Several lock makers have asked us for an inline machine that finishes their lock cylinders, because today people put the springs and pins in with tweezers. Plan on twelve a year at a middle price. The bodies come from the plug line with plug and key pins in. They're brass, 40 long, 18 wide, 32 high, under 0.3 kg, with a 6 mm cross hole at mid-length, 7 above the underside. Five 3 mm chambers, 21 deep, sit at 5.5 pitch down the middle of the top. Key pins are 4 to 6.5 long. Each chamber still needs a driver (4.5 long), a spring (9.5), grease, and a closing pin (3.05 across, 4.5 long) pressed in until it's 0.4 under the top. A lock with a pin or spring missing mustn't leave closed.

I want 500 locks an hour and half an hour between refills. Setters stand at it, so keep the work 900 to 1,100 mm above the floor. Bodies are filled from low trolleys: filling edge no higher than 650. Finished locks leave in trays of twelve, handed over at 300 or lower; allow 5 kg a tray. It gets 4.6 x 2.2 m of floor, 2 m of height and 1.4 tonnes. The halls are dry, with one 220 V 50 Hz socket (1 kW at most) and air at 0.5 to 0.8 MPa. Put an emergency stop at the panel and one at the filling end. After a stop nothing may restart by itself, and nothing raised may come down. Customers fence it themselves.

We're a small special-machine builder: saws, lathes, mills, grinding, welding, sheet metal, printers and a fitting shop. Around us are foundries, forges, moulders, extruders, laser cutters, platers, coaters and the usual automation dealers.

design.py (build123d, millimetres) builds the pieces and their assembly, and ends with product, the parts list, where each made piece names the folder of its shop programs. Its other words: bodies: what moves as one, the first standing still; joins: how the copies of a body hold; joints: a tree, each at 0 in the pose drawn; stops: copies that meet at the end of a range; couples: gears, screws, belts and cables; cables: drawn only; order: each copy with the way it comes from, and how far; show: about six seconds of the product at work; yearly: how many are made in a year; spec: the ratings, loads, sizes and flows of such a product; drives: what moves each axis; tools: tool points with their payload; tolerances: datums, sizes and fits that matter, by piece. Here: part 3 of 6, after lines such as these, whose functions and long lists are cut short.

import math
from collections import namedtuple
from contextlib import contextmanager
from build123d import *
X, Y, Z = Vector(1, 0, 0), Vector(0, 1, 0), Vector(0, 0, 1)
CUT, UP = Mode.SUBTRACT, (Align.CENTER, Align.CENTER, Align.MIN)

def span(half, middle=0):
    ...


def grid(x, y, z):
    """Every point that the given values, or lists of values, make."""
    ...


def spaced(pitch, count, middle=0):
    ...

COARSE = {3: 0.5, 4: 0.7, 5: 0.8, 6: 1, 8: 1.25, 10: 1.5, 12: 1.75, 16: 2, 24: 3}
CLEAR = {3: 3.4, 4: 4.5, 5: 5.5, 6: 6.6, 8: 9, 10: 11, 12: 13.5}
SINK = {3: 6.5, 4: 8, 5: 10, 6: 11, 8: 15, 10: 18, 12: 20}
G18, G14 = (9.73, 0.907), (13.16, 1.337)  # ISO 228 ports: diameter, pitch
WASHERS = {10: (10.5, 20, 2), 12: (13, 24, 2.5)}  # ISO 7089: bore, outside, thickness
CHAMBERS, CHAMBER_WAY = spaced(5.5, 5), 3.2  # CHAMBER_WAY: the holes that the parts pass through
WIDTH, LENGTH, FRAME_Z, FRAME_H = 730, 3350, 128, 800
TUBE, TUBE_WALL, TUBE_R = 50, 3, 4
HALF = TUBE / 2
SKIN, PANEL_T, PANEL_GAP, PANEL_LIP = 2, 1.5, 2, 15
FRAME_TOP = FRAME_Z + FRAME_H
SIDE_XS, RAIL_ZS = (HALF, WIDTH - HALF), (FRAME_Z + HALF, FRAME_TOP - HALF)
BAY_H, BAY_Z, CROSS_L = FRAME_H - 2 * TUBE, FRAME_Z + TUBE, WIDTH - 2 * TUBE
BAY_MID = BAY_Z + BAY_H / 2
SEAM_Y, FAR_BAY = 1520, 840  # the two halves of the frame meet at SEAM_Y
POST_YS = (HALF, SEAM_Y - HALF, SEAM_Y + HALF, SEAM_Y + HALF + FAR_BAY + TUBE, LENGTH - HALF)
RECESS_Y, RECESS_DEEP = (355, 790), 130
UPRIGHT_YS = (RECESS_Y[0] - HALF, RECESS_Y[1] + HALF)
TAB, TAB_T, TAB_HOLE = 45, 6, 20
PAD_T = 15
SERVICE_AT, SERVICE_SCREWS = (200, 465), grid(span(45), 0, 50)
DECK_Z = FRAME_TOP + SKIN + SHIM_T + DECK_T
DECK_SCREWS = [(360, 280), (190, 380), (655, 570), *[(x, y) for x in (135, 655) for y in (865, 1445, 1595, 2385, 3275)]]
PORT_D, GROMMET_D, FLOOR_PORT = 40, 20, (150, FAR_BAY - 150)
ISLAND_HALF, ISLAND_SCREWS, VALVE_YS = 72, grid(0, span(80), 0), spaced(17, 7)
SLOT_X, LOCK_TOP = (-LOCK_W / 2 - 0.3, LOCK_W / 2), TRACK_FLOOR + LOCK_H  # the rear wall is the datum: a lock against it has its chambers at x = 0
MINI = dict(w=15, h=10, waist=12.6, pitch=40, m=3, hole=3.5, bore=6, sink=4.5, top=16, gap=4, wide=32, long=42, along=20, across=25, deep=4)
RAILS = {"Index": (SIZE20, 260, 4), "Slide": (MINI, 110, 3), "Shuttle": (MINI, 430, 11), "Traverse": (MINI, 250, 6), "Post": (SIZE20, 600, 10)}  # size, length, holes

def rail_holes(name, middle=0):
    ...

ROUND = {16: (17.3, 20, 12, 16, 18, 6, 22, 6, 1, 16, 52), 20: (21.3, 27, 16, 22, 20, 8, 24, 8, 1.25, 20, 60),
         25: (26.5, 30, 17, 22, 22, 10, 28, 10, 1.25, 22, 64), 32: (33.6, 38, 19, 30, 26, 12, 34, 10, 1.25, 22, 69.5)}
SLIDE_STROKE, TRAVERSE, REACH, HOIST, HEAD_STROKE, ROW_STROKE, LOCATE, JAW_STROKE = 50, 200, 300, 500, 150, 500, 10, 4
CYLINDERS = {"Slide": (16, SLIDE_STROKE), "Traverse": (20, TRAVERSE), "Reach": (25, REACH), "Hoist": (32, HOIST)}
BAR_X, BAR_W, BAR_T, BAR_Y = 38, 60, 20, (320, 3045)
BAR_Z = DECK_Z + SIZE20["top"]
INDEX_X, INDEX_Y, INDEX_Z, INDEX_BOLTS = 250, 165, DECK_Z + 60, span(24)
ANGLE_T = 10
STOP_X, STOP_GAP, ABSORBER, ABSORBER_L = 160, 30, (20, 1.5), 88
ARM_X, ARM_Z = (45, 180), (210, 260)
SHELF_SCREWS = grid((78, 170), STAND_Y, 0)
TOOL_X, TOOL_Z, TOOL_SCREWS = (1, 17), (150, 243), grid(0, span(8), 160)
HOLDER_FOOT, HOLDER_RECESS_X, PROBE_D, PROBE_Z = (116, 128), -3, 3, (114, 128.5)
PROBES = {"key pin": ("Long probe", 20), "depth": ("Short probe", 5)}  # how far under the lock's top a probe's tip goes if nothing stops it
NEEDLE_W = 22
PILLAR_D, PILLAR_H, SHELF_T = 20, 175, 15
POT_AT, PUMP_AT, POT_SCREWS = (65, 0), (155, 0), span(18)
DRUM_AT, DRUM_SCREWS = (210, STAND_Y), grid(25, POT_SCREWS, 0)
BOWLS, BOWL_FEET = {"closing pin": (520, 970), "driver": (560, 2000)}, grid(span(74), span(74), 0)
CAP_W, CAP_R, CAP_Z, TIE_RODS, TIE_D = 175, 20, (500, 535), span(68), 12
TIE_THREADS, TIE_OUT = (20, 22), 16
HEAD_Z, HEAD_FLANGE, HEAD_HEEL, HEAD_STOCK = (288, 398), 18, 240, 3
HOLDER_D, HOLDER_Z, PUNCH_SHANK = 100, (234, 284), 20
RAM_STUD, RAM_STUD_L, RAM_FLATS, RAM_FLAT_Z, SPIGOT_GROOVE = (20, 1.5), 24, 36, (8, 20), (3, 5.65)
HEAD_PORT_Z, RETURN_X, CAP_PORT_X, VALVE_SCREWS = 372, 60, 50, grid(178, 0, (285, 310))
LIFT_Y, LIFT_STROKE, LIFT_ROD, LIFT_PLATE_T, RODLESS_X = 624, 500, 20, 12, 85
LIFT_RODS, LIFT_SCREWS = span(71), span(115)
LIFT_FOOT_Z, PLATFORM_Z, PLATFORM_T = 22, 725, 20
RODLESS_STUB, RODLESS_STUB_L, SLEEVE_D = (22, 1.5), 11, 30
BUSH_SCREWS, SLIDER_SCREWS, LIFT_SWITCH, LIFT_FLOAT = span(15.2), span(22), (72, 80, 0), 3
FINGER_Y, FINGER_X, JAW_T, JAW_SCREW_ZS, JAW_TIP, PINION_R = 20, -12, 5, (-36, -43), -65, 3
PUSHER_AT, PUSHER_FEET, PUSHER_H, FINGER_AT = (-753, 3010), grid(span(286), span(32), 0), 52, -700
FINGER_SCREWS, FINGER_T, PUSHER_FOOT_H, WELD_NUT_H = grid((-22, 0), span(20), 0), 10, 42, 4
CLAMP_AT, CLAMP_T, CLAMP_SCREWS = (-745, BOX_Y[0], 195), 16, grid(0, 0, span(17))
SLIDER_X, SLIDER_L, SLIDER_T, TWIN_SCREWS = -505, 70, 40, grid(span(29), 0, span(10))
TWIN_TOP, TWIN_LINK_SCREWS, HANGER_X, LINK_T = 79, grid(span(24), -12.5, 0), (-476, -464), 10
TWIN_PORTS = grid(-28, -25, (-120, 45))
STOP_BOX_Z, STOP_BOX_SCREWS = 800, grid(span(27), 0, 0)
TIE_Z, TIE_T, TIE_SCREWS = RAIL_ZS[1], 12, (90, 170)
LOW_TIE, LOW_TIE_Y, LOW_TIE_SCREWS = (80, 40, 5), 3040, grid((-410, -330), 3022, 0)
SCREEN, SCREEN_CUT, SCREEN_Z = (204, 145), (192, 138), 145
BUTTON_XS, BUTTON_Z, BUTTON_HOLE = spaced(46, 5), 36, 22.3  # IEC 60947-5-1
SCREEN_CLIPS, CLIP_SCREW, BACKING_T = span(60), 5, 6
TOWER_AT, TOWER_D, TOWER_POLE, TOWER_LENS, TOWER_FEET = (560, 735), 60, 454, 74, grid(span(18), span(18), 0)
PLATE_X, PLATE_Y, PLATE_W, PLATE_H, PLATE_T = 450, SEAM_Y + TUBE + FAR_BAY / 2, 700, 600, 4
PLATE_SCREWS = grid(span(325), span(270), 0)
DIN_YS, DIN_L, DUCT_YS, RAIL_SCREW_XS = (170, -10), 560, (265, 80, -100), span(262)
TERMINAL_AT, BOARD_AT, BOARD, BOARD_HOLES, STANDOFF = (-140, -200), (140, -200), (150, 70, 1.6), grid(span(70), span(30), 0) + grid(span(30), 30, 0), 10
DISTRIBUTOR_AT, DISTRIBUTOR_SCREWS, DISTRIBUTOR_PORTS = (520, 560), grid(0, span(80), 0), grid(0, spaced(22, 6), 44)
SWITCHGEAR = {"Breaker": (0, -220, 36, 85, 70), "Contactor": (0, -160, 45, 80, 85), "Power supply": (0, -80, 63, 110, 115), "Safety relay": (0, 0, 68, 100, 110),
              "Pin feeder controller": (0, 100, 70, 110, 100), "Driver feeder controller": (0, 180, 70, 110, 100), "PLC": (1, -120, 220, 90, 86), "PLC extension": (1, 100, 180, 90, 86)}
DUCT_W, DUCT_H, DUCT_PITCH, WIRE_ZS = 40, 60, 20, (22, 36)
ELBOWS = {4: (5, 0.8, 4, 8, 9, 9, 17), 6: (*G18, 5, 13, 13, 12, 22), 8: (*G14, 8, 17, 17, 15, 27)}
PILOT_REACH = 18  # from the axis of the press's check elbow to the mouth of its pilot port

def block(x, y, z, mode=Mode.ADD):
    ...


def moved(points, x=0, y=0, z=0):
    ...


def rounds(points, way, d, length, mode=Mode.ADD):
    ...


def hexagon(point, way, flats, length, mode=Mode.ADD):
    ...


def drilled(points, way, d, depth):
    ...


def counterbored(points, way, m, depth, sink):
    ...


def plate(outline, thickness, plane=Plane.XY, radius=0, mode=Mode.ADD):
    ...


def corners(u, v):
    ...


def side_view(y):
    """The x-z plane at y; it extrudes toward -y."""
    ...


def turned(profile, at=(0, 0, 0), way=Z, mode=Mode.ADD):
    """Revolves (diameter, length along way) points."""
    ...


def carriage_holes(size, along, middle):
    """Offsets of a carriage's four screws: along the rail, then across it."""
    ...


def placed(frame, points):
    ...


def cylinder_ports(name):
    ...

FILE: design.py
def make_cylinder(name):
    bore, stroke = CYLINDERS[name]
    barrel, cap, cap_l, nose, nose_l, rod, *_, length = ROUND[bore]
    end = -length - stroke
    with BuildPart() as body:
        turned([(0, end), (cap - 1, end), (cap, end + 0.5), (cap, end + cap_l), (barrel, end + cap_l + 1), (barrel, -cap_l - 1), (cap, -cap_l), (cap, 0), (nose, 0),
                (nose, nose_l - 1), (nose - 2, nose_l), (rod + 0.1, nose_l), (rod + 0.1, -cap_l), (bore, -cap_l), (bore, end + cap_l), (0, end + cap_l)])
        drilled(cylinder_ports(name), -Y, 5 if bore == 16 else G18[0], 5.5)
        for z in (-cap_l - 14, end + cap_l + 14):  # reed switches
            block((bore / 2 + 0.2, barrel / 2 + 6), span(3.5), span(10, z))
    return body.part


def make_cylinder_rod(name):
    bore, stroke = CYLINDERS[name]
    _, _, cap_l, _, _, rod, shoulder, thread, pitch, thread_l, length = ROUND[bore]
    low, tip = cap_l - length - stroke, shoulder + thread_l
    step = [(rod, shoulder), (thread, shoulder)] if rod > thread else []
    with BuildPart() as piston:
        turned([(0, low), (bore - 0.1, low), (bore - 0.1, -cap_l - stroke), (rod, -cap_l - stroke), *step, (thread, tip - 0.6 * pitch), (thread - 1.2 * pitch, tip), (0, tip)])
    return piston.part


def make_compact_cylinder():
    """ISO 21287, bore 20; its front lies on z = 0."""
    with BuildPart() as body:
        plate(corners(span(17.75), span(17.75)), 47, Plane.XY.offset(-47), 3)
        drilled([(0, 0, -39)], Z, 20, 31)
        drilled([(0, 0, 0)], -Z, 10.1, 8)
        drilled(grid(span(11), span(11), 0), -Z, 4.2, 47)
        drilled(grid(0, 17.75, (-6, -41)), -Y, 5, 4.5)
        block((14.75, 17.75), span(2.5), (-47, 0), CUT)  # groove of the reed switches
    return body.part


def make_compact_rod():
    with BuildPart() as piston:
        turned([(0, -39), (19.9, -39), (19.9, -8 - LOCATE), (10, -8 - LOCATE), (10, 6), (6, 6), (6, -6), (0, -6)])
    return piston.part


def make_index_caps():
    with BuildPart() as caps:
        for low, high in ((-37, 0), (-295, -265)):
            plate(corners(span(32.5), span(32.5)), high - low, Plane.XY.offset(low), 6)
        rounds(grid(INDEX_BOLTS, INDEX_BOLTS, -302), Z, 8, 270)
        for point in grid(INDEX_BOLTS, INDEX_BOLTS, -295):
            hexagon(point, -Z, 12, 6)
        rounds([(0, 0, -295)], -Z, 34, 12)
        drilled([(0, 0, 0)], -Z, 20.1, 310)
        drilled(grid(INDEX_BOLTS, INDEX_BOLTS, 0), -Z, 6, 14)
        drilled(grid(0, 32.5, (-20, -280)), -Y, G14[0], 10)
    return caps.part


def make_index_barrel():
    with BuildPart() as barrel:
        turned([(50, -265), (56, -265), (56, -37), (50, -37)])
        for z in (-240, -90):  # reed switches
            block(span(5), (26, 34), span(12, z))
    return barrel.part


def make_index_rod():
    """A through rod; the sleeve on its tail is backed off, so that the shock absorbers end the stroke."""
    with BuildPart() as piston:
        turned([(0, -550), (22, -550), (26, -547), (26, -489), (20, -489), (20, -255), (49.9, -255), (49.9, -227), (20, -227), (20, 50), (16, 50), (16, 81), (14, 82), (0, 82)])
    return piston.part


def make_floating_joint():
    with BuildPart() as joint:
        turned([(0, 24), (16, 24), (16, 0), (24, 0), (24, 26), (34, 28), (34, 55), (22, 57), (22, 65), (16, 65), (16, 88), (14, 89), (0, 89)])
    return joint.part


def make_shock_absorber():  # its plunger stands out 15 when it is free, and is drawn pushed in
    """Its front end lies on z = 0."""
    d = ABSORBER[0]
    with BuildPart() as absorber:
        turned([(0, 0), (d - 2, 0), (d, -1), (d, 8 - ABSORBER_L), (d - 4, 6 - ABSORBER_L), (d - 4, -ABSORBER_L), (0, -ABSORBER_L)])
    return absorber.part


def rodless_ends():
    """Heights of the lift's rodless cylinder, from its foot: the lower cap's top, the upper cap's underside, the whole."""
    slider = PLATFORM_Z + PLATFORM_T - BAY_Z - LIFT_PLATE_T
    return slider - LIFT_STROKE, slider + 80, BAY_H - 2 * LIFT_PLATE_T - LIFT_FLOAT


def rodless_ports():
    return grid(0, 18, (14, rodless_ends()[2] - 22))


def make_rodless_tube():
    (low, high, whole), stub = rodless_ends(), RODLESS_STUB[0]
    with BuildPart() as barrel:
        turned([(0, -RODLESS_STUB_L), (stub, -RODLESS_STUB_L), (stub, 0), (36, 0), (36, low), (33.6, low), (33.6, high), (36, high), (36, whole), (stub, whole),
                (stub, whole + RODLESS_STUB_L), (0, whole + RODLESS_STUB_L)])
        drilled([(0, 0, low)], Z, 32, high - low)
        drilled(rodless_ports(), -Y, G18[0], 6)
    return barrel.part


def make_rodless_slider():
    with BuildPart() as slider:
        plate(corners(span(30), span(30)), 80, radius=3)
        drilled([(0, 0, 0)], Z, 33.8, 80)
        drilled(grid(SLIDER_SCREWS, SLIDER_SCREWS, 0), Z, 6, 12)
    return slider.part


def make_pusher_body():
    inner = ROW_STROKE / 2 + 30
    with BuildPart() as body:
        for x in ((-inner - 12, -inner), (inner, inner + 12)):
            block(x, span(40), (0, PUSHER_FOOT_H))
            block(x, span(20), (0, 48))
        rounds([(-inner, 0, 26)], X, 21.6, 2 * inner)
        rounds(grid(-inner, span(22), 26), X, 12, 2 * inner)
        drilled(PUSHER_FEET, Z, CLEAR[5], PUSHER_FOOT_H)
        drilled(grid(span(inner + 6), 0, 48), -Z, 5, 5)
    return body.part


def make_pusher_slider():
    with BuildPart() as slider:
        block(span(30), span(35), (4, PUSHER_H))
        drilled([(-30, 0, 26)], X, 21.8, 60)
        drilled(grid(-30, span(22), 26), X, 12.05, 60)
        drilled(moved(FINGER_SCREWS, z=PUSHER_H), -Z, 5, 10)
    return slider.part


def make_twin_cylinder():
    """Its back lies on y = 0, and its rods point up."""
    with BuildPart() as body:
        block(span(34), (-25, 0), (-135, TWIN_TOP - 14))
        drilled(grid(span(14), -12.5, -127), Z, 20, HEAD_STROKE + 20)
        drilled(grid(span(14), -12.5, 0), Z, 10.1, TWIN_TOP)
        counterbored(moved(TWIN_SCREWS, y=-25), Y, 4, 25, 7.5)
        drilled(TWIN_PORTS, Y, 5, 5)
    return body.part


def make_twin_rods():
    with BuildPart() as rods:
        rounds(grid(span(14), -12.5, -127), Z, 19.9, 20)
        rounds(grid(span(14), -12.5, -127), Z, 10, 127 + TWIN_TOP)
        block(span(32), (-24, -1), (TWIN_TOP - 12, TWIN_TOP))
        drilled(moved(TWIN_LINK_SCREWS, z=TWIN_TOP), -Z, 5, 12)
    return rods.part


def make_gripper():
    """Its back lies on x = 0; the fingers run along y."""
    with BuildPart() as body:
        block((2 * FINGER_X, 0), span(27), (-30, 25))
        block(span(6, FINGER_X), span(FINGER_Y + 4), (-28, -18), CUT)
        block(span(5.05, FINGER_X), span(FINGER_Y + 4), (-30, -28), CUT)
        drilled([(0, y, 0) for _, y, _ in TOOL_SCREWS], -X, CLEAR[4], -2 * FINGER_X)
        drilled(grid(FINGER_X, span(17), 25), -Z, 5, 5)
        drilled([(FINGER_X, 0, -18)], Z, 4.05, 6)
    return body.part


def make_gripper_pinion():
    with BuildPart() as pinion:
        turned([(0, -27.95), (2 * PINION_R, -27.95), (2 * PINION_R, -18.05), (4, -18.05), (4, -12.1), (0, -12.1)])
    return pinion.part


def make_gripper_finger():
    with BuildPart() as finger:
        block(span(5), span(4, FINGER_Y), (-46, -20))
        block(span(5.95), span(4, FINGER_Y), (-27.95, -18.05))
        block((-5.95, -PINION_R - 0.05), (4 + 2 * JAW_STROKE - FINGER_Y, FINGER_Y), (-27.95, -18.05))  # its rack
        drilled(grid(-5, FINGER_Y, JAW_SCREW_ZS), X, 3, 10)
    return finger.part


# Bought: air

def make_elbow(tube_d, bleed=False):  # its air way and needle are not drawn
    thread, _, stud, flats, d, high, reach = ELBOWS[tube_d]
    top = high + d / 2 + 1
    with BuildPart() as elbow:
        turned([(0, -stud), (thread, -stud), (thread, 0), (d - 1.5, 0), (d - 1.5, 3), (d, 3), (d, top), (d / 3, top), (d / 3, top + 4), (d * 0.7, top + 4), (d * 0.7, top + 8), (0, top + 8)])
        hexagon((0, 0, 0), Z, flats, 3)
        rounds([(0, 0, high)], X, d - 0.5, reach)
        drilled([(reach, 0, high)], -X, tube_d + 0.1, 8)
        if bleed:  # its button; the small elbows have it on the needle's head, as there is no room beside them
            at, way, length = ((0, 0, top + 8), Z, 2) if tube_d == 4 else ((0, 0, high), Y, d / 2 + 3)
            rounds([at], way, d / 2, length)
    return elbow.part


def make_check_elbow():
    """For the press's lower port: its pilot port points to -y, and its button away from the hose."""
    *_, d, high, _ = ELBOWS[8]
    with BuildPart() as elbow:
        add(make_elbow(8))
        rounds([(0, 0, high)], -X, d / 2, d / 2 + 3)
        rounds([(0, 0, high)], -Y, 8, PILOT_REACH)
        drilled([(0, -PILOT_REACH, high)], Y, 4.1, 8)
    return elbow.part


def make_valve_island():  # each outlet has the fitting for its own tube, and all are drawn as for 8 mm
    """Air comes in at its +y end, the multicore cable beside it, and the switches plug into its ledge."""
    with BuildPart() as island:
        block((-48, 40), span(ISLAND_HALF), (0, 24))
        block(span(14), span(ISLAND_HALF + 15), (0, 6))
        drilled(ISLAND_SCREWS, Z, CLEAR[5], 6)
        drilled(grid(-40, VALVE_YS, 24), -Z, 6, 6)
        rounds(grid((-24, 26), ISLAND_HALF, 13), Y, 16, 12)
        drilled(grid((-24, 26), ISLAND_HALF + 12, 13), -Y, 10.2, 10)
        block((-30, 36), span(VALVE_YS[-1] + 8.5), (24, 28))
        for y in VALVE_YS:
            block((-30, 12), span(8, y), (28, 50))
            block((12, 36), span(7, y), (28, 56))  # coils
        rounds(grid((-20, -2), VALVE_YS, 50), Z, 12, 10)
        drilled(grid((-20, -2), VALVE_YS, 60), -Z, 8.1, 8)
    return island.part


def make_press_valve():
    """Its back lies on y = 0; the outlets face -y, supply and silencers +x."""
    x, z = VALVE_SCREWS[0][0], (VALVE_SCREWS[0][2] + VALVE_SCREWS[1][2]) / 2
    with BuildPart() as valve:
        block((x - 26, x + 9), (-22, 0), span(38, z))
        block((x - 22, x + 5), (-21, -1), span(54, z))
        for dz in span(69):
            block((x - 24, x + 22), (-22, 0), span(15, z + dz))  # coil and plug
        rounds(grid(x - 14, -22, span(22, z)), -Y, 16, 16)
        rounds(grid(x + 9, -11, spaced(20, 3, z)), X, 14, 20)
        drilled(VALVE_SCREWS, -Y, CLEAR[4], 22)
    return valve.part


def make_service_unit():
    """Lock-out valve, filter regulator with gauge, and soft-start dump valve; its bracket lies on y = 0."""
    with BuildPart() as unit:
        block(span(56), (-3, 0), (-20, 60))
        block(span(12), (-25, -3), span(15))
        for x in (-72, -20, 34):
            block(span(23, x), (-70, -22), span(22))
        rounds([(-105, -46, 0)], X, 26, 172)
        turned([(0, -95), (14, -95), (14, -85), (34, -76), (40, -22), (0, -22)], (-20, -46, 0))
        rounds([(-20, -46, 22)], Z, 32, 40)
        rounds([(-72, -46, 22)], Z, 28, 16)
        rounds([(-20, -70, 0)], -Y, 42, 22)
        block(span(11, 24), (-60, -32), (22, 56))
        rounds([(-84, -70, 0)], -Y, 18, 14)
        drilled(SERVICE_SCREWS, -Y, CLEAR[6], 3)
    return unit.part


def make_distributor():
    with BuildPart() as rail:
        block(span(20), span(90), (0, 30))
        rounds(DISTRIBUTOR_PORTS, -Z, 17, 14)
        rounds([(0, -90, 15)], -Y, 20, 16)
        drilled(DISTRIBUTOR_SCREWS, Z, CLEAR[6], 30)
    return rail.part


# Bought: feeding and greasing

def make_needle_valve():
    """Its back lies on x = 0."""
    axis = -NEEDLE_W / 2
    with BuildPart() as valve:
        block((2 * axis, 0), span(13), (148, 190))
        turned([(0, 134), (8, 134), (12, 148), (0, 148)], (axis, 0, 0))
        block(span(4, axis), span(14), (124, 134))
        rounds(grid(axis, CHAMBERS, 124), -Z, 1.6, 124 - LOCK_TOP - SLIDE_STROKE - 1)  # the needles end in the cover, 1 over the lock
        turned([(0, 190), (20, 190), (20, 214), (10, 214), (10, 224), (0, 224)], (axis, 0, 0))
        rounds(grid(axis, 13, (170, 183)), Y, 10, 10)
        drilled(TOOL_SCREWS, -X, CLEAR[4], -2 * axis)
    return valve.part


def canister(d, height):
    turned([(0, 0), (d + 4, 0), (d + 4, 14), (d, 14), (d, height - 16), (d + 4, height - 16), (d + 4, height - 3), (d - 2, height), (0, height)])
    drilled([(0, 0, 18)], Z, d - 8, height - 38)
    drilled(grid(0, POT_SCREWS, 0), Z, 6, 12)
    drilled([(0, 0, height)], -Z, G18[0], 8)
    for side in (Y, -Y):
        rounds([Z * 8 + side * (d / 2 - 2)], side, 12, 14)


def make_grease_pot():
    with BuildPart() as pot:
        canister(70, 255)
    return pot.part


def make_grease_pump():
    with BuildPart() as pump:
        for z in (14, 159):  # square covers, held by four tie rods
            plate(corners(span(29), span(29)), 13, Plane.XY.offset(z), 5)
        rounds(grid(span(23), span(23), 14), Z, 5, 163)
        for point in grid(span(23), span(23), 172):
            hexagon(point, Z, 8, 4)
        canister(54, 175)
    return pump.part


def make_spring_drum():
    with BuildPart() as drum:
        turned([(0, 0), (100, 0), (100, 14), (114, 16), (114, 34), (104, 52), (80, 68), (44, 76), (0, 78)])
        block(span(10), (40, 66), (18, 30))
        block(span(20), (58, 66), (18, 30))
        drilled(DRUM_SCREWS, Z, 6, 12)
    return drum.part


def make_bowl_drive():
    with BuildPart() as drive:
        plate(corners(span(88), span(88)), 12, radius=14)
        turned([(0, 12), (170, 12), (170, 96), (150, 112), (60, 112), (60, 120), (0, 120)])
        drilled(BOWL_FEET, Z, CLEAR[8], 12)
        drilled([(0, 0, 120)], -Z, 10, 20)
        rounds([(0, 80, 40)], Y, 16, 20)  # cable gland
    return drive.part


def make_bowl():
    """A stepped bowl; its track ends in an escapement that blows the pins into five tubes."""
    steps = [(170, 128), (170, 148), (196, 148), (196, 168), (222, 168), (222, 188), (248, 188), (248, 208)]
    with BuildPart() as bowl:
        turned([(0, 120), (176, 120), (254, 184), (254, 208), *reversed(steps), (0, 140)])
        block((-150, -120), span(22), (186, 206))
        drilled([(0, 0, 120)], Z, CLEAR[10], 20)
        drilled([(0, 0, 136)], Z, SINK[10], 10)
    return bowl.part


# Bought: controls

def make_screen_bezel():
    with BuildPart() as bezel:
        plate(corners(span(SCREEN[0] / 2), span(SCREEN[1] / 2)), 6, Plane.XY.offset(-6), 5)
        block(span(SCREEN_CUT[0] / 2 - 1), span(SCREEN_CUT[1] / 2 - 1), (0, 30))
        block(span(80), (-46, 50), (-6, -4), CUT)
        block(span(12), (-SCREEN_CUT[1] / 2 + 8, -SCREEN_CUT[1] / 2 + 20), (24, 30), CUT)  # socket
    return bezel.part


def make_screen_glass():
    with BuildPart() as glass:
        block(span(80), (-46, 50), (-5.5, -4))
    return glass.part


def make_screen_clip():
    """It hooks over the case at y = 0, and its screw bears on the sheet."""
    with BuildPart() as clip:
        block(span(7), (0, 9), (12, 33))
        block(span(7), (-8, 0), (30, 33))
        drilled([(0, CLIP_SCREW, 12)], Z, 4, 8)
        drilled([(0, CLIP_SCREW, 20)], Z, CLEAR[4], 13)
    return clip.part


def button_head(front):
    """An operator for a 22 mm hole, facing -z."""
    turned([(0, 14), (22, 14), (22, 0), (29, 0), (29, -9), (27, -11), *front])


def make_push_button():
    with BuildPart() as button:
        button_head([(23, -11), (22, -13), (0, -13.5)])
    return button.part


def make_selector():
    with BuildPart() as switch:
        button_head([(23, -11), (23, -14), (0, -14)])
        block(span(3), span(12), (-27, -14))
    return switch.part


def make_stop_button():
    with BuildPart() as button:
        button_head([(18, -11), (18, -20), (40, -20), (40, -27), (32, -32), (0, -34)])
    return button.part


def make_main_switch():
    with BuildPart() as switch:
        button_head([(0, -11)])
        plate(corners(span(32), span(32)), 10, Plane.XY.offset(-10), 6)
        rounds([(0, 0, -10)], -Z, 48, 8)
        block(span(6), span(24), (-34, -18))
    return switch.part


def make_legend_plate():
    with BuildPart() as tag:
        plate(corners(span(14), (-30, 0)), 1, Plane.XY.offset(-1), 1.5)
        rounds([(0, 0, -1)], Z, 29, 1)
        drilled([(0, 0, -1)], Z, BUTTON_HOLE, 1)
    return tag.part


def make_contact_block():
    """With the fixing nut, which bears on z = 0."""
    with BuildPart() as contacts:
        rounds([(0, 0, 0)], Z, 29, 14)
        block(span(15), span(20), (14, 44))
        drilled([(0, 0, 0)], Z, 22, 14)
        drilled(grid(span(7), span(13), 44), -Z, 5, 3)
    return contacts.part


def make_gland():
    with BuildPart() as gland:
        turned([(0, 10), (20, 10), (20, 0), (22, -5), (22, -20), (15, -26), (0, -26)])
        hexagon((0, 0, 0), -Z, 24, 5)
        drilled([(0, 0, 10)], -Z, 10, 36)
    return gland.part

def make_gland_nut():
    with BuildPart() as nut:
        hexagon((0, 0, 0), Z, 27, 6)
        drilled([(0, 0, 0)], Z, 20, 6)
    return nut.part


def make_proximity_switch():
    """Its lock nut bears on z = 0."""
    with BuildPart() as switch:
        turned([(0, -53), (11, -53), (12, -52.5), (12, 10), (9, 12), (6, 20), (0, 20)])
        hexagon((0, 0, 0), Z, 17, 4)
    return switch.part


def make_probe(name):  # its sprung plunger is drawn fast
    (low, top), tip = PROBE_Z, LOCK_TOP + SLIDE_STROKE - PROBES[name][1]
    with BuildPart() as probe:
        turned([(0, tip), (2.4, tip), (2.6, tip + 0.5), (2.6, tip + 2), (1.5, tip + 2), (1.5, low), (PROBE_D + 1, low), (PROBE_D + 1, HOLDER_FOOT[0]), (PROBE_D, HOLDER_FOOT[0]),
                (PROBE_D, top - 0.3), (PROBE_D - 0.6, top), (0, top)])
    return probe.part


def make_stop_station():
    """Its back lies on y = 0, and its gland points down."""
    with BuildPart() as station:
        plate(corners(span(34), span(34)), 53, side_view(53), 6)
        turned([(0, 53), (29, 53), (29, 62), (18, 64), (18, 73), (40, 73), (40, 80), (32, 85), (0, 87)], way=Y)
        rounds([(0, 24, -34)], -Z, 20, 20)
        counterbored(moved(STOP_BOX_SCREWS, y=53), -Y, 4, 53, 47)
    return station.part


def make_hose_clamp():
    """Its back lies on y = 0."""
    with BuildPart() as clamp:
        plate(corners(span(30), span(26)), CLAMP_T, side_view(0), 6)
        block(span(30), (-CLAMP_T / 2, 0), span(7), CUT)
        drilled(CLAMP_SCREWS, -Y, CLEAR[5], CLAMP_T)
    return clamp.part


def make_press_switch():
    """It clips round a tie rod; its nose points to -x."""
    with BuildPart() as switch:
        block((-16, 3), span(9), span(14))
        drilled([(0, 0, -14)], Z, TIE_D, 28)
    return switch.part


def make_piston_magnet():
    with BuildPart() as ring:
        turned([(126, 0), (144, 0), (144, 4), (126, 4)])
    return ring.part


def make_plug():
    """IEC 60309, 16 A, three poles; it lies on its side."""
    with BuildPart() as plug:
        turned([(0, 0), (20, 0), (34, 22), (50, 40), (50, 88), (54, 88), (54, 94), (44, 94), (44, 130), (39, 130), (39, 96), (0, 96)], (0, 0, 27), Y)
    return plug.part


def make_air_coupler():
    with BuildPart() as coupler:
        turned([(0, 0), (14, 0), (14, 16), (20, 16), (20, 30), (13, 30), (13, 38), (10, 40), (13, 42), (11, 52), (0, 52)], (0, 0, 10), -X)
    return coupler.part


def make_tower_pole():
    with BuildPart() as pole:
        turned([(14, 0), (70, 0), (70, 5), (28, 5), (28, 30), (20, 30), (20, TOWER_POLE - 6), (44, TOWER_POLE - 6), (TOWER_D, TOWER_POLE), (TOWER_D, TOWER_POLE + TOWER_LENS),
                (0, TOWER_POLE + TOWER_LENS), (0, TOWER_POLE), (14, TOWER_POLE)])
        drilled(TOWER_FEET, Z, CLEAR[5], 5)
    return pole.part


def make_tower_lens():
    with BuildPart() as lens:
        turned([(0, 0), (TOWER_D - 2, 0), (TOWER_D, 2), (TOWER_D, TOWER_LENS - 2), (TOWER_D - 2, TOWER_LENS), (0, TOWER_LENS)])
    return lens.part


def make_din_rail():
    """EN 60715, 35 x 7.5."""
    side = [(13.5, 0), (13.5, 6.5), (17.5, 6.5), (17.5, 7.5), (12.5, 7.5), (12.5, 1)]
    with BuildPart() as rail:
        plate(side + [(-y, z) for y, z in reversed(side)], DIN_L, Plane.YZ.offset(-DIN_L / 2))
        drilled(grid(RAIL_SCREW_XS, 0, 0), Z, CLEAR[4], 1)
    return rail.part


def make_wire_duct():
    with BuildPart() as duct:
        block(span(DIN_L / 2), span(DUCT_W / 2), (0, DUCT_H))
        block(span(DIN_L / 2), span(DUCT_W / 2 - 2), (2, DUCT_H), CUT)
        with Locations((0, 0, 12)):
            with GridLocations(DUCT_PITCH, 0, 27, 1):
                Box(10, DUCT_W, DUCT_H, align=UP, mode=CUT)
        drilled(grid(RAIL_SCREW_XS, 0, 0), Z, CLEAR[4], 2)
    return duct.part


def entries(name):
    """Where the wires enter a unit: each in line with a slot of the ducts."""
    return spaced(DUCT_PITCH, 2 * int((SWITCHGEAR[name][2] / 2 - 6) // DUCT_PITCH) + 1)


def make_switchgear(name):
    """A unit that clips over the rail's edges, with a row of terminals above and below."""
    *_, width, height, depth = SWITCHGEAR[name]
    with BuildPart() as unit:
        block(span(width / 2), span(height / 2), (3, depth - 22))
        block(span(width / 2), span(height / 2 - 16), (depth - 22, depth))
        block(span(width / 2), span(17.6), (6.45, 7.5), CUT)
        block(span(width / 2), span(16.9), (3, 7.5), CUT)
        drilled(grid(spaced(10, int(width // 10) - 1), span(height / 2 - 8), depth - 22), -Z, 5, 4)
        for side in (Y, -Y):
            drilled([side * (height / 2) + Vector(x, 0, z) for x in entries(name) for z in WIRE_ZS], -side, 8.5, 6)
    return unit.part


def make_terminal_strip():
    with BuildPart() as strip:
        block(span(108), span(10), (0, 4))
        block(span(92), span(22), (0, 40))
        drilled(grid(spaced(DUCT_PITCH / 2, 17), span(12), 40), -Z, 5, 5)
        for side in (Y, -Y):
            drilled([side * 22 + Vector(x, 0, WIRE_ZS[0]) for x in spaced(DUCT_PITCH, 9)], -side, 8.5, 6)
        drilled(grid(span(100), 0, 0), Z, CLEAR[4], 4)
    return strip.part


# What each piece is

S235, DC01, C45, CRMO, ALU, INOX = "mild steel S235", "steel DC01", "steel C45", "alloy steel 42CrMo4", "aluminium 6061-T6", "stainless steel 304"
GREY, WHITE, BLUE, BEIGE, DARK, NICKEL, SATIN = "#a9b0ab paint", "#e4e6e4 paint", "#3b78a3 paint", "#b9b5ad paint", "#55565a steel", "#85817a nickel", "#8f8b84 aluminium"
MADE = [
    (S235, GREY, "Post, Near rail, Lift rail, Far rail, Cross tube, Tie tube, Upright, Column upright, Plate upright, Weld boss, Foot pad, Deck pad, Panel tab, Low tie, Loader base"),
    (DC01, GREY, "Near skin, Far skin, Near floor, Far floor, Recess liner, Recess sill, Narrow panel, Side panel, Wide panel, Rear panel, Switch panel, Niche panel, Niche back, Niche side, Loader box"),
    (DC01, BEIGE, "Magazine side, Magazine gate"),
    (DC01, "#b9b5ad plastic", "Magazine floor"),  # PTFE
    (DC01, WHITE, "Console box, Console back"),
    (DC01, "#1d3d33 paint", "Spout"),
    (DC01, "black paint", "Tray"),
    (S235, "#85817a steel", "Near deck, Far deck, Splice plate, Slide bar"),
    (S235, NICKEL, "Yoke, Drive block, Index bracket, Stop bracket, Shuttle bracket, Shuttle link, Press base, Press wall, Press rib, Punch guide, Lift plate, Lift top plate, Lift tie, "
                   "Platform, Column block, Hanger, Top tie, Tie spacer, Row finger, Console post, Console flange, Console backing, Locator block, Feed end, Head dog"),
    (S235, DARK, "Station foot, Station post, Station arm, Slide plate, Slide head, Hoist post, Hoist head, Tool holder"),
    (CRMO, DARK, "Long track, Short track, Long cover, Short cover, Feed guide, Tube block, Spring tube block, Punch, Locator pin, Pawl weight"),
    (C45, DARK, "Pawl, Pawl shaft, Jaw, Tie rod"),
    (C45, "chrome", "Press ram"),
    (C45, "nickel", "Pillar"),
    ("hardened shaft steel", "chrome", "Lift shaft, Reach shaft, Column"),
    ("spring steel", "blackened steel", "Comb"),
    ("cast iron", DARK, "Pawl block"),
    ("cast iron", BLUE, "Press head"),
    (ALU, BLUE, "Press cap"),
    (ALU, SATIN, "Column arm, Beam, Beam end, Beam stop, Chute spacer, Cross plate, Reach beam, Reach head, Reach tail, Shuttle tongue, Drum shelf"),
    (ALU, "aluminium", "Tool block, Pot shelf, Press barrel, Press piston, Row channel, Reach slider, Gripper link, Gripper hanger"),
    (INOX, "stainless steel", "Chute"),
    (INOX, "#a09a90 steel", "Splash shield"),
    ("phosphor bronze", "bronze", "Feed slide, Spring slide, Ram bush, Tongue rest, Lift sleeve"),
    ("acetal (POM)", "black plastic", "Seat pad, Probe holder"),
    (S235, "zinc steel", "Mounting plate"),
    ("FR4", "green", "Distribution board")]
PIECES = {name: {"folder": name.lower().replace(" ", "_"), "material": material, "finish": finish} for material, finish, names in MADE for name in names.split(", ")}


def threads(male, d, pitch, points, way, length):
    return [{"male": male, "d": d, "pitch": pitch, "from": list(p), "to": list(Vector(p) + way * length)} for p in points]


def buy(name, title, material, finish, grams, *thread_lists):
    PIECES[name] = {"bought": title, "material": material, "finish": finish, "grams": grams}
    if thread_lists:
        PIECES[name]["threads"] = sum(thread_lists, [])


ORIGIN = [(0, 0, 0)]
PIECES["Pillar"]["threads"] = threads(True, 8, 1.25, [(0, 0, -2.5)], -Z, 11.5) + threads(False, 8, 1.25, [(0, 0, PILLAR_H)], -Z, 18)
PIECES["Station arm"]["threads"] = threads(False, 8, 1.25, moved(SHELF_SCREWS, z=ARM_Z[1]), -Z, 17)
PIECES["Tie rod"]["threads"] = threads(True, TIE_D, 1.75, [(0, 0, -16)], Z, TIE_THREADS[0]) + threads(True, TIE_D, 1.75, [(0, 0, CAP_Z[1] + TIE_OUT - HEAD_Z[1])], -Z, TIE_THREADS[1])
PIECES["Press head"]["threads"] = threads(False, TIE_D, 1.75, grid(TIE_RODS, TIE_RODS, HEAD_Z[1]), -Z, 20)
PIECES["Press ram"]["threads"] = threads(True, *RAM_STUD, [(0, 0, -3)], -Z, RAM_STUD_L - 3)
PIECES["Stop bracket"]["threads"] = threads(False, *ABSORBER, [(0, 0, BAR_Z + BAR_T / 2 - DECK_Z)], Y, ANGLE_T)
PIECES["Tool holder"]["threads"] = threads(False, *RAM_STUD, [(0, 0, HOLDER_Z[1] - HOLDER_Z[0])], -Z, RAM_STUD_L + 3)

for name, (size, length, _) in RAILS.items():
    title = f"profile rail and carriage {'miniature 15' if size is MINI else '20'}, {length} long"
    buy(f"{name} rail", title, "bearing steel", "ground steel", round(length * (1.06 if size is MINI else 2.2)))
    buy(f"{name} carriage", title, "bearing steel", "ground steel", 60 if size is MINI else 300,
        threads(False, size["m"], COARSE[size["m"]], grid(*carriage_holes(size, 0, 0), size["top"]), -Z, size["deep"]))
for name, (bore, stroke) in CYLINDERS.items():
    _, _, _, nose, nose_l, rod, shoulder, thread, pitch, thread_l, length = ROUND[bore]
    title = f"round air cylinder, bore {bore}, stroke {stroke}, cushioned, flat end, two reed switches, 10 bar"
    buy(f"{name} cylinder", title, INOX, "stainless steel", round(bore * (0.04 * stroke + 0.2 * bore)),
        threads(True, nose, 1.5, ORIGIN, Z, nose_l), threads(False, *((5, 0.8) if bore == 16 else G18), cylinder_ports(name), -Y, 5.5))
    buy(f"{name} piston", title, INOX, "chrome", round(0.0062 * rod * rod * (stroke + length + 40)), threads(True, thread, pitch, [(0, 0, shoulder)], Z, thread_l))
for d, (thread, pitch, stud, *_) in ELBOWS.items():
    buy(f"Elbow {d} mm", f"one-way flow control elbow, {'M5' if d == 4 else 'G1/8' if d == 6 else 'G1/4'}, for {d} mm tube, 10 bar", "brass", "#aeb9c9 nickel", 4 * d - 8, threads(True, thread, pitch, ORIGIN, -Z, stud))
for d in (4, 6):
    buy(f"Bleed elbow {d} mm", f"one-way flow control elbow with a button that lets out trapped air, {'M5' if d == 4 else 'G1/8'}, for {d} mm tube, 10 bar", "brass", "#aeb9c9 nickel", 4 * d - 4,
        threads(True, *ELBOWS[d][:2], ORIGIN, -Z, ELBOWS[d][2]))
buy("Check elbow", "one-way flow control elbow with piloted check valve and a button that lets out trapped air, G1/4, for 8 mm tube, pilot port for 4 mm tube, 10 bar", "brass", "#aeb9c9 nickel", 60,
    threads(True, *ELBOWS[8][:2], ORIGIN, -Z, ELBOWS[8][2]))
buy("Pot elbow", "push-in elbow with needle, G1/8, for 6 mm tube, 10 bar", "brass", "#e2603c plastic", 16, threads(True, *G18, ORIGIN, -Z, 5))
title = "compact air cylinder ISO 21287, bore 20, stroke 10, two reed switches, 10 bar"
buy("Compact cylinder", title, "aluminium", "aluminium", 120, threads(False, 5, 0.8, grid(0, 17.75, (-6, -41)), -Y, 4.5))
buy("Compact rod", title, INOX, "stainless steel", 25, threads(False, 6, 1, [(0, 0, 6)], -Z, 12))
title = "tie-rod air cylinder, bore 50, stroke 200, through rod with stroke sleeve, two reed switches, 10 bar"
buy("Index caps", title, "aluminium", "black paint", 1000, threads(False, 6, 1, grid(INDEX_BOLTS, INDEX_BOLTS, 0), -Z, 14), threads(False, *G14, grid(0, 32.5, (-20, -280)), -Y, 10))
buy("Index barrel", title, "aluminium", "aluminium", 320)
buy("Index rod", title, C45, "chrome", 1700, threads(True, 16, 1.5, [(0, 0, 50)], Z, 32))
buy("Floating joint", "floating joint M16 x 1.5", C45, "zinc steel", 330, threads(False, 16, 1.5, ORIGIN, Z, 24), threads(True, 16, 1.5, [(0, 0, 65)], Z, 24))
# The index brings 54 kg in at up to 0.6 m/s, and pushes on with 1319 N at 0.8 MPa: 30 J at most
buy("Shock absorber", "hydraulic shock absorber M20 x 1.5 with stop collar, stroke 15, 58 J", C45, "blackened steel", 170, threads(True, *ABSORBER, [(0, 0, -1)], -Z, ABSORBER_L - 9))
title = "magnetically coupled rodless air cylinder, bore 32, stroke 500, two reed switches, 8 bar"
buy("Rodless tube", title, INOX, "stainless steel", 1300, threads(True, *RODLESS_STUB, ORIGIN, -Z, RODLESS_STUB_L), threads(True, *RODLESS_STUB, [(0, 0, rodless_ends()[2])], Z, RODLESS_STUB_L),
    threads(False, *G18, rodless_ports(), -Y, 6))
buy("Rodless slider", title, "aluminium", "#22262c aluminium", 900, threads(False, 6, 1, grid(SLIDER_SCREWS, SLIDER_SCREWS, 0), Z, 12))
title = "guided rodless air cylinder, bore 20, stroke 500, two reed switches, 8 bar"
buy("Pusher body", title, INOX, "stainless steel", 1600, threads(False, 5, 0.8, grid(span(ROW_STROKE / 2 + 36), 0, 48), -Z, 5))
buy("Pusher slider", title, "aluminium", "aluminium", 520, threads(False, 5, 0.8, moved(FINGER_SCREWS, z=PUSHER_H), -Z, 10))
title = "twin-rod air cylinder, bore 20, stroke 150, three reed switches, 10 bar"
buy("Twin cylinder", title, "aluminium", "aluminium", 620, threads(False, 5, 0.8, TWIN_PORTS, Y, 5))
buy("Twin rods", title, C45, "chrome", 330, threads(False, 5, 0.8, moved(TWIN_LINK_SCREWS, z=TWIN_TOP), -Z, 12))
title = "parallel gripper air cylinder with rack and pinion, bore 20, stroke 8, keeps its grip without air, reed switch, 8 bar"
buy("Gripper", title, "aluminium", "aluminium", 190, threads(False, 5, 0.8, grid(FINGER_X, span(17), 25), -Z, 5))
buy("Gripper pinion", title, "stainless steel 420", "ground steel", 3)
buy("Gripper finger", title, "stainless steel 420", "ground steel", 25, threads(False, 3, 0.5, grid(-5, FINGER_Y, JAW_SCREW_ZS), X, 10))
buy("Flanged bush", "linear ball bush 20 x 32 x 80, long, square flange", "bearing steel", "ground steel", 260)
buy("Ball bush", "linear ball bush 12 x 21 x 57, long, 657 N", "bearing steel", "ground steel", 80)
buy("Levelling foot", "levelling foot M16 x 120, steel base 80, 800 kg", S235, "zinc steel", 620, threads(True, 16, 2, [(0, 0, 35)], Z, 120))
buy("Nose nut", "cylinder nose nut M22 x 1.5", S235, "zinc steel", 30, threads(False, 22, 1.5, ORIGIN, Z, 10))
buy("Hoist nut", "cylinder nose nut M30 x 1.5", S235, "zinc steel", 26, threads(False, 30, 1.5, ORIGIN, Z, 8))
buy("Weld nut", "hexagon weld nut M5, DIN 929", S235, GREY, 2, threads(False, 5, 0.8, ORIGIN, Z, WELD_NUT_H))
buy("Ball plunger", "ball plunger M6 x 15, socket, steel, 7 to 14 N", "mild steel", "blackened steel", 3, threads(True, 6, 1, ORIGIN, -Z, 15))
buy("Cable bush", "push-in rubber cable bush for a 40 mm hole", "rubber", "black rubber", 9)
GROMMETS = {"Liner grommet": (GROMMET_D, 15, SKIN), "Niche grommet": (GROMMET_D, 15, PANEL_T), "Floor grommet": (PORT_D, 32, SKIN)}
for name, (d, bore, sheet) in GROMMETS.items():
    buy(name, f"rubber grommet for a {d} mm hole, {d} x {bore}, {sheet:g} mm panel", "rubber", "black rubber", 2 if d == GROMMET_D else 7)
    PIECES[name]["flexible"] = True
buy("Lock washer", "spring lock washer M6, DIN 127 B, 6.1 x 11.8 x 1.6", "zinc steel", "zinc steel", 1)
buy("Earth lug", "earth ring lug M6, crimped on 2.5 mm2", "copper", "nickel", 2)
buy("Standoff", "hexagon standoff M3 x 10, male and female", "brass", "brass", 2, threads(True, 3, 0.5, ORIGIN, -Z, 5), threads(False, 3, 0.5, [(0, 0, STANDOFF)], -Z, 7))
PIECES["Piston seal"], PIECES["Ram seal"], PIECES["Spigot seal"] = {"bought": "ORING 140x5"}, {"bought": "ORING 40x3"}, {"bought": "ORING 21x2"}
PIECES["Barrel seal"] = {"bought": "ORING 155x2"}
buy("Wear band", "PTFE guide tape 10 x 1.5, cut for a bore of 150", "PTFE", "#6b5640 plastic", 20)
PIECES["Wear band"]["flexible"] = True
buy("Punch pin", "hardened dowel pin 2.5 m6 x 20, steel, ISO 8734", "bearing steel", "ground steel", 1)
buy("Deck shim", "levelling shim 14 x 40 x 0.5, picked from a set of 0.1 to 2", "steel", "steel", 4)
buy("Hose clamp", "saddle clamp 60 x 52 for hoses", "PA6", "black plastic", 45)
for name, deep in PROBES.values():
    buy(name, f"sprung switch probe M3 for a depth of {deep}, travel 8, closes after 1, 0.15 N, with a two-core lead, 24 V 0.1 A", "brass", "nickel", 1,
        threads(True, PROBE_D, COARSE[PROBE_D], [(0, 0, HOLDER_FOOT[0])], Z, HOLDER_FOOT[1] - HOLDER_FOOT[0]))
buy("Stop station", "emergency stop station 68 x 68, 40 mm head, twist release, 2 NC, with cable gland, 24 V 3 A", "PC-ABS V0", "#e0b820 plastic", 190)
buy("Valve island", "valve island, seven places for solenoid valves with two coils (5/3 or 2 x 3/2) 24 V 2.5 W, with 16 switch inputs and silencers, 8 bar", "aluminium", "#3d5a88 aluminium", 1500)
buy("Proximity switch", "inductive proximity switch M12 x 1 with lock nut, 24 V 0.2 A", "brass", "nickel", 30, threads(True, 12, 1, ORIGIN, -Z, 52))
buy("Press switch", "reed switch with clip for a 12 mm tie rod, 24 V 0.1 A", "PA6", "black plastic", 12)
buy("Piston magnet", "bonded ring magnet 144 x 126 x 4", "ferrite", "black plastic", 55)
buy("Air coupler", "quick coupler plug for 8 mm hose, 10 bar", "brass", "nickel", 40)
buy("Plug", "mains plug IEC 60309, 220 V 16 A, with earth", "PA6 V0", "#2c5fb0 plastic", 130)
buy("Press valve", "5/3 solenoid valve G1/4, exhaust centre, 24 V 3 W, with push-in fittings and silencers, 8 bar", "aluminium", "#aeb9c9 aluminium", 400)
buy("Service unit", "air service unit G1/4: lock-out valve, filter regulator with gauge, pressure switch, soft-start dump valve 24 V 3 W, 10 bar", "aluminium", "#4b4d4c aluminium", 1100)
buy("Distributor", "air distributor, six outlets for 10 mm tube, 10 bar", "aluminium", "aluminium", 480)
buy("Needle valve", "air-operated needle valve for grease with a five-needle nozzle, 0.001 to 0.5 cm3 a shot", INOX, "stainless steel", 190)
buy("Grease pot", "air-loaded grease pot, 0.6 l, 8 bar", "aluminium", "#d9dadd aluminium", 900, threads(False, 6, 1, grid(0, POT_SCREWS, 0), Z, 12), threads(False, *G18, [(0, 0, 255)], -Z, 8))
buy("Grease pump", "air-driven metering pump for grease, 8 bar", "aluminium", "#d9dadd aluminium", 750, threads(False, 6, 1, grid(0, POT_SCREWS, 0), Z, 12), threads(False, *G18, [(0, 0, 175)], -Z, 8))
buy("Spring drum", "air-blown spring separator drum, five outlets", "aluminium", "#2b3a55 paint", 800, threads(False, 6, 1, DRUM_SCREWS, Z, 12))
title = "vibratory bowl feeder 250, 220 V 120 W, with rubber mounts and a five-way blow escapement"
buy("Bowl drive", title, "cast iron", "#24504a paint", 16000, threads(False, 10, 1.5, [(0, 0, 120)], -Z, 20))
buy("Bowl", title, INOX, "stainless steel", 2600)
title = "7 inch touch panel, 24 V 8 W"
buy("Screen bezel", title, "ABS V0", "#5c6070 plastic", 480)
buy("Screen glass", title, "glass", "#7e8799 plastic", 60)
buy("Screen clip", "mounting clip for a touch panel", "PA6", "black plastic", 3, threads(False, 4, 0.7, [(0, CLIP_SCREW, 12)], Z, 8))
CONTROLS = {"Selector": ("selector switch 22 mm, two positions, 24 V 3 A", "black plastic"), "Start button": ("push button 22 mm, green, 1 NO, 24 V 3 A", "#2e9a4e plastic"),
            "Halt button": ("push button 22 mm, red, 1 NC, 24 V 3 A", "#8c2f42 plastic"), "Reset button": ("push button 22 mm, yellow, 1 NO, 24 V 3 A", "#d2bf62 plastic"),
            "Stop button": ("emergency stop 22 mm, 40 mm head, twist release, 2 NC, 24 V 3 A", "#d2484a plastic"), "Main switch": ("lockable main switch, 2 poles, 220 V 16 A", "#c0281e plastic")}
for name, (title, finish) in CONTROLS.items():
    buy(name, title, "PA6 V0", finish, 25, threads(True, 22, 1, ORIGIN, Z, 14))
    buy(f"{name} contacts", title, "PA6 V0", "black plastic", 35, threads(False, 22, 1, ORIGIN, Z, 14))
buy("Legend plate", "legend plate for 22 mm buttons", "ABS", "black plastic", 1)
buy("Gland", "cable gland M20 x 1.5 with lock nut", "PA6", "black plastic", 9, threads(True, 20, 1.5, ORIGIN, Z, 10))
buy("Gland nut", "cable gland M20 x 1.5 with lock nut", "PA6", "black plastic", 2, threads(False, 20, 1.5, ORIGIN, Z, 6))
title = "signal tower 60 mm, three lamps, 24 V 5 W, on a pole"
buy("Tower pole", title, "aluminium", "#d8d8d6 paint", 420)
LENSES = {"Green lens": "#2fc24f plastic", "Amber lens": "#d9a93a plastic", "Red lens": "#d2281e plastic"}
for name, finish in LENSES.items():
    buy(name, title, "PC", finish, 70)
buy("DIN rail", "top-hat rail EN 60715, 35 x 7.5, 560 long", "steel", "zinc steel", 190)
buy("Wire duct", "slotted wiring duct 40 x 60, 560 long", "PVC", "grey plastic", 170)
buy("Terminal strip", "terminal strip, 17 ways with earth bar, 500 V 24 A", "PA6 V0", "grey plastic", 260)
for name, title, grams in (("Breaker", "circuit breaker, 2 poles, 220 V C10, with rail clip", 220), ("Contactor", "contactor 220 V 9 A, coil 24 V, with mirror contact and rail clip", 340),
                           ("Power supply", "power supply 220 V to 24 V 10 A 240 W, with rail clip", 1000), ("Safety relay", "two-channel safety relay 24 V with monitored manual reset and feedback loop, contacts 6 A, with rail clip", 380),
                           ("Pin feeder controller", "feeder controller 220 V 3 A, with rail clip", 520), ("Driver feeder controller", "feeder controller 220 V 3 A, with rail clip", 520),
                           ("PLC", "PLC 24 V 15 W, 40 inputs, 40 transistor outputs 0.5 A, with rail clip", 1200), ("PLC extension", "PLC extension 24 V 5 W, 32 inputs, 32 transistor outputs 0.5 A in four groups, with rail clip", 750)):
    buy(name, title, "PC-ABS V0", "#c9cac6 plastic", grams)


# Putting it together. Each call of fit places copies, gives them their body and adds a step to the order.
# Set screws, ball plungers, locator pins, the lift's sleeve, the tool holder, the tie rods with their nuts (30 N m) and all screws that move are set with thread lock.

PLACES, BODIES, JOINS, JOINTS, STOPS, DRIVES, COUPLES, TOOLS, ORDER, PORTS = {}, {"frame": []}, [], [], [], [], [], [], [[]], {}
HERE, Mouth = Location(), namedtuple("Mouth", "body at way d lead")
NUT_H = {"ISO4032 M4": 3.2, "ISO4032 M6": 5.2, "ISO4032 M8": 6.8, "ISO4032 M12": 10.8, "ISO4032 M16": 14.8, "ISO4035 M6": 3, "ISO4035 M8": 4, "ISO4035 M10x1.25": 5, "ISO4035 M16x1.5": 8, "ISO4035 M20x1.5": 10}
AIR, AIR_MOST = 0.5, 0.8  # MPa


def facing(point, z_dir, x_dir=None):
    return Location(Plane(point, x_dir, z_dir) if x_dir else Plane(point, z_dir=z_dir))


def listed(v):
    return [round(c, 3) + 0 for c in v]


def join(first, others, how):
    JOINS.extend([first, other, how] for other in ([others] if isinstance(others, str) else others))


@contextmanager
def bench(way, travel):
    """What is fitted inside is built aside, then brought in as one."""
    ORDER.append([])
    yield
    steps = ORDER.pop()
    first = next(step for step in steps if "put" in step)["put"][0]
    name = f"{first.lstrip('@')} group"
    ORDER[-1] += [{"group": name, "steps": steps}, {"put": [f"@{name}"], "from": listed(way), "travel": travel}]


class Unit:
    """A part of the machine with coordinates of its own."""

    def __init__(self, at=HERE, body="frame"):
        self.at, self.body = at, body

    def sub(self, at=HERE, body=None):
        return Unit(self.at * at, body or self.body)

    def point(self, p):
        return (self.at * Location(p)).position

    def way(self, v):
        return self.point(v) - self.at.position

    def fit(self, name, places=HERE, way=Z, travel=100, same_step=False):
        copies = []
        for place in places if isinstance(places, list) else [places]:
            PLACES.setdefault(name, []).append(self.at * (place if isinstance(place, Location) else Location(place)))
            copies.append(f"{name}-{len(PLACES[name])}")
        BODIES.setdefault(self.body, []).extend(copies)
        if same_step:
            ORDER[-1][-1]["put"] += copies
        else:
            ORDER[-1].append({"put": list(copies), "from": listed(self.way(way)), "travel": travel})
        return copies if isinstance(places, list) else copies[0]

    def detour(self, *moves):
        """The last step comes by several straight moves, given from its place outward."""
        ORDER[-1][-1] = {"put": ORDER[-1][-1]["put"], "path": [listed(self.way(move)) for move in moves]}

    def wound(self):
        """The last step is a strip that is laid round its groove."""
        ORDER[-1][-1] = {"put": ORDER[-1][-1]["put"], "in_place": "wound"}

    def screws(self, m, length, points, way, kind="Screw"):
        name = f"{kind} M{m}x{length}"
        PIECES[name] = {"bought": f"{dict(Screw='ISO4762', Button='ISO7380', Countersunk='ISO10642', Set='ISO4026')[kind.split()[0]]} M{m}x{length}"}
        return self.fit(name, [facing(p, -way) for p in points], -way, length + 10)

    def nuts(self, standard, points, way, travel=30):
        """They come from way, and stand on the points."""
        name = f"{'Nut' if '4032' in standard else 'Thin nut'} {standard.split()[1]}"
        PIECES[name] = {"bought": standard}
        return self.fit(name, [facing(p, way) for p in points], way, travel)

    def washers(self, m, points):
        """They lie on the points; gives their tops."""
        PIECES[f"Washer M{m}"] = {"bought": f"ISO7089 M{m}"}
        self.fit(f"Washer M{m}", points, travel=30)
        return moved(points, z=WASHERS[m][2])

    def dowels(self, d, length, points, way, pressed_into):
        """They stand on the points, and come from way."""
        name = f"Dowel {d}x{length}"
        PIECES[name] = {"bought": f"ISO2338 {d}x{length}"}
        pins = self.fit(name, [facing(p, way) for p in points], way, length + 10)
        join(pressed_into, pins, "press")
        return pins

    def rail(self, name, middle, along, up, length):
        """A profile rail and its screws."""
        size, seat = RAILS[name][0], self.sub(facing(middle, up, along))
        seat.fit(f"{name} rail", travel=40)
        seat.screws(size["m"], length, grid(rail_holes(name), 0, size["h"] - size["sink"]), -Z)

    def elbows(self, tube_d, points, seat, outlets, name=None):
        """Screws elbows into ports that face seat; gives where each hose starts."""
        *_, high, reach = ELBOWS[tube_d]
        frames = [facing(p, seat, out) for p, out in zip(points, outlets)]
        self.fit(name or f"Elbow {tube_d} mm", frames, seat, 15)
        return [self.sub(f).mouth((reach, 0, high), X, tube_d) for f in frames]

    def mouth(self, p, way, d, lead=0):
        """Where a hose or cable of diameter d leaves, and how far it runs to its first corner."""
        return Mouth(self.body, self.point(p), self.way(way).normalized(), d, lead or 6 * d)

    def axis(self, name, way, span_, by, area, speed, at=(0, 0, 0), stops=None):
        """A slide of the body name on this unit's body, driven by air on a piston of that area."""
        JOINTS.append({"name": name, "type": "slide", "on": self.body, "moves": name, "at": listed(self.point(at)), "axis": listed(self.way(way)), "range": list(span_)})
        STOPS.extend({"joint": name, "at": end, "between": list(pair)} for end, pair in zip(span_, stops or (by, by)))
        if area:
            DRIVES.append({"joint": name, "by": list(by), "rated": round(area * AIR), "peak": round(area * AIR_MOST), "speed": speed})


def disc(bore, rod=0):
    return math.pi / 4 * (bore**2 - rod**2)


def round_cylinder(unit, name, joint, nose, way, ports, speed, wall=0, out=False, outlets=None, elbow=None, rest=0, travel=None, stops=(None, None)):
    """Fits a round cylinder with its shoulder at nose, the nut behind a wall of that thickness, and the rod's lock nut. One that is drawn out moves back.
    One that works between stops of its own has its piston rest off the cap, and a shorter travel."""
    bore, stroke = CYLINDERS[name]
    _, _, _, nose_m, _, rod, shoulder, thread, _, _, _ = ROUND[bore]
    body = unit.sub(facing(nose, way, ports.cross(way)))
    piston = body.sub(Location((0, 0, stroke * out + rest)), joint)
    pair = body.fit(f"{name} cylinder", way=-Z, travel=stroke * out + 70), piston.fit(f"{name} piston", same_step=True)
    if wall and nose_m == 16:
        body.nuts("ISO4035 M16x1.5", [(0, 0, wall)], Z, 40)
    elif wall:
        body.fit("Nose nut" if nose_m == 22 else "Hoist nut", (0, 0, wall), travel=stroke * out + 60)
    piston.nuts({6: "ISO4035 M6", 8: "ISO4035 M8", 10: "ISO4035 M10x1.25"}[thread], [(0, 0, shoulder + 2 + (bore == 32))], Z)
    PORTS[joint] = body.elbows(4 if bore == 16 else 6, cylinder_ports(name), Y, outlets or (-Z - 0.6 * X, -Z + 0.6 * X), elbow or ("Bleed elbow 4 mm" if bore == 16 else None))
    PORTS[joint].append(body.mouth((ROUND[bore][0] / 2 + 6, 0, cylinder_ports(name)[1][2] + 20), X, 3))
    body.axis(joint, -Z if out else Z, (0, travel or stroke), pair, disc(bore, rod * (name != "Slide")), speed, stops=[stop or pair for stop in stops])


MEMBERS = []


def member(name, start, way, length, comes, turn=HERE):
    """A frame tube, welded to those that its ends meet."""
    copy = Unit().fit(name, Location(start) * turn, comes, 120)
    start = Vector(start)
    ends = start, start + way * length
    half = (Vector(1, 1, 1) - way) * HALF
    box = ends[0] - half, ends[1] + half
    weld(copy, [ends[0] - way, ends[1] + way])
    join(copy, [other for other, _, tips in MEMBERS if any(holds(box, p) for p in tips) and [copy, other, "weld"] not in JOINS], "weld")
    MEMBERS.append((copy, box, (ends[0] - way, ends[1] + way)))
    return copy


def holds(box, p):
    return all(a < v < b for a, v, b in zip(box[0], p, box[1]))


def weld(copy, points):
    join(copy, [other for other, box, _ in MEMBERS if any(holds(box, p) for p in points)], "weld")


def panel_places():
    """Name, opening and frame of each panel."""
    far = [(a + b) / 2 for a, b in zip(POST_YS[2:], POST_YS[3:])]
    front = lambda y: facing((0, y, BAY_MID), X, Y)
    rear = lambda y: facing((WIDTH, y, BAY_MID), -X, -Y)
    middle = (UPRIGHT_YS[1] + POST_YS[1]) / 2
    return [("Narrow panel", UPRIGHT_YS[0] - HALF - TUBE, front((UPRIGHT_YS[0] + HALF) / 2)), ("Side panel", CROSS_L, front(middle)), *[("Wide panel", FAR_BAY, front(y)) for y in far],
            ("Rear panel", RECESS_Y[1] - TUBE, rear((UPRIGHT_YS[1] + HALF) / 2)), ("Side panel", CROSS_L, rear(middle)), ("Wide panel", FAR_BAY, rear(far[1])),
            ("Side panel", CROSS_L, facing((WIDTH / 2, LENGTH, BAY_MID), -Y, X)), ("Switch panel", FAR_BAY, rear(far[0])), ("Niche panel", CROSS_L, facing((WIDTH / 2, 0, BAY_MID), Y, -X))]


def tab_places(width, height, z):
    return [Location((x, y, z), (0, 0, 90 * k)) for k, (x, y) in enumerate(corners(span(width / 2), span(height / 2)))]


LINER = Unit(facing((RECESS_DEEP, sum(RECESS_Y) / 2, BAY_Z), -X, Z))


def build_frame():
    shop, posts = Unit(), {}
    for x, side in zip(SIDE_XS, (-X, X)):
        for k, y in enumerate(POST_YS):
            posts[x, y] = member("Post", (x, y, FRAME_Z), Z, FRAME_H, side)
            if k == 2:
                join(posts[x, y], posts[x, POST_YS[1]], "weld")
            if k in (0, 2, 3):
                for z, turn in zip(RAIL_ZS, (HERE, Rot(0, 180, 0))):
                    member("Far rail" if k else "Lift rail" if x == HALF else "Near rail", (x, y + HALF, z), Y, POST_YS[k + 1] - y - TUBE, side, turn)
        member("Upright", (x, UPRIGHT_YS[1], BAY_Z), Z, BAY_H, side)
        if x == HALF:
            member("Column upright", (x, UPRIGHT_YS[0], BAY_Z), Z, BAY_H, side)
            for _, y, z in grid(0, (*POST_YS, UPRIGHT_YS[1]), RAIL_ZS) + [(0, UPRIGHT_YS[0], RAIL_ZS[1])]:
                member("Tie tube" if (y, z) == (POST_YS[4], TIE_Z) else "Cross tube", (TUBE, y, z), X, CROSS_L, X)
    for z, side in zip(RAIL_ZS, (-Z, Z)):
        member("Far rail", (PLATE_X, SEAM_Y + TUBE, z), Y, FAR_BAY, side)
    for x, _, _ in PLATE_SCREWS[::2]:
        member("Plate upright", (PLATE_X, PLATE_Y + x, BAY_Z), Z, BAY_H, X)
    seats = [(p, way) for z, way in ((BAY_Z, -Z), (BAY_Z + BAY_H, Z)) for p in moved(grid(HALF, LIFT_SCREWS, z), y=LIFT_Y)]
    seats += [(p, -Y) for p in grid(TIE_SCREWS, LENGTH, TIE_Z)] + [((PLATE_X + HALF, PLATE_Y + x, BAY_MID + y), -X) for x, y, _ in PLATE_SCREWS]
    for p, way in seats:
        weld(shop.fit("Weld boss", facing(p, way), -way, 20), [Vector(p) + way])
    feet = grid(SIDE_XS, POST_YS[:2] + POST_YS[3:], 0)
    for pad, (x, y, _) in zip(shop.fit("Foot pad", moved(feet, z=FRAME_Z - PAD_T), -Z, 40), feet):
        join(pad, posts[x, y], "weld")
    for pad, (x, y) in zip(shop.fit("Deck pad", [(x, y, FRAME_TOP - PAD_T) for x, y in DECK_SCREWS], Z, 40), DECK_SCREWS):
        weld(pad, moved([(HALF + 1, 0, 0), (0, HALF + 1, 0), (0, -HALF - 1, 0)], x, y, RAIL_ZS[1]))
    liner = LINER.fit("Recess liner", travel=150)
    weld(liner, grid(HALF, UPRIGHT_YS, BAY_MID))
    join(liner, shop.fit("Recess sill", grid(0, 0, (BAY_Z - SKIN, BAY_Z + BAY_H)), X, 100), "weld")
    for _, opening, frame in panel_places():
        places = tab_places(opening, BAY_H, PANEL_T)
        for tab, place in zip(Unit(frame).fit("Panel tab", places, -Z, 30), places):
            weld(tab, placed(frame * place, [(TAB_HOLE, -5, 10), (-5, TAB_HOLE, 10)]))
    weld(shop.fit("Low tie", facing((0, LOW_TIE_Y, FRAME_Z - LOW_TIE[0] / 2), -Y, X), -Z), [(HALF, LOW_TIE_Y, RAIL_ZS[0])])
    floors = []
    for name, y in (("Near floor", TUBE), ("Far floor", POST_YS[2] + HALF), ("Far floor", POST_YS[3] + HALF)):
        floors.append((shop.fit(name, (0, y, FRAME_Z - SKIN), -Z, 120), y))
        weld(floors[-1][0], grid(SIDE_XS, y + 100, RAIL_ZS[0]))
    for name, y in (("Near skin", 0), ("Far skin", SEAM_Y)):
        weld(shop.fit(name, (0, y, FRAME_TOP)), grid(SIDE_XS, (y + 100, y + 1400), RAIL_ZS[1]))
    for sheet, y in floors:
        join(sheet, shop.fit("Floor grommet", (FLOOR_PORT[0], y + FLOOR_PORT[1], FRAME_Z - SKIN), travel=20), "snap")
    return feet


def level(feet, under):
    shop = Unit()
    for point in feet:
        with bench(-Z, 60):
            shop.fit("Levelling foot", point)
            shop.nuts("ISO4032 M16", moved([point], z=under - NUT_H["ISO4032 M16"]), Z, 70)
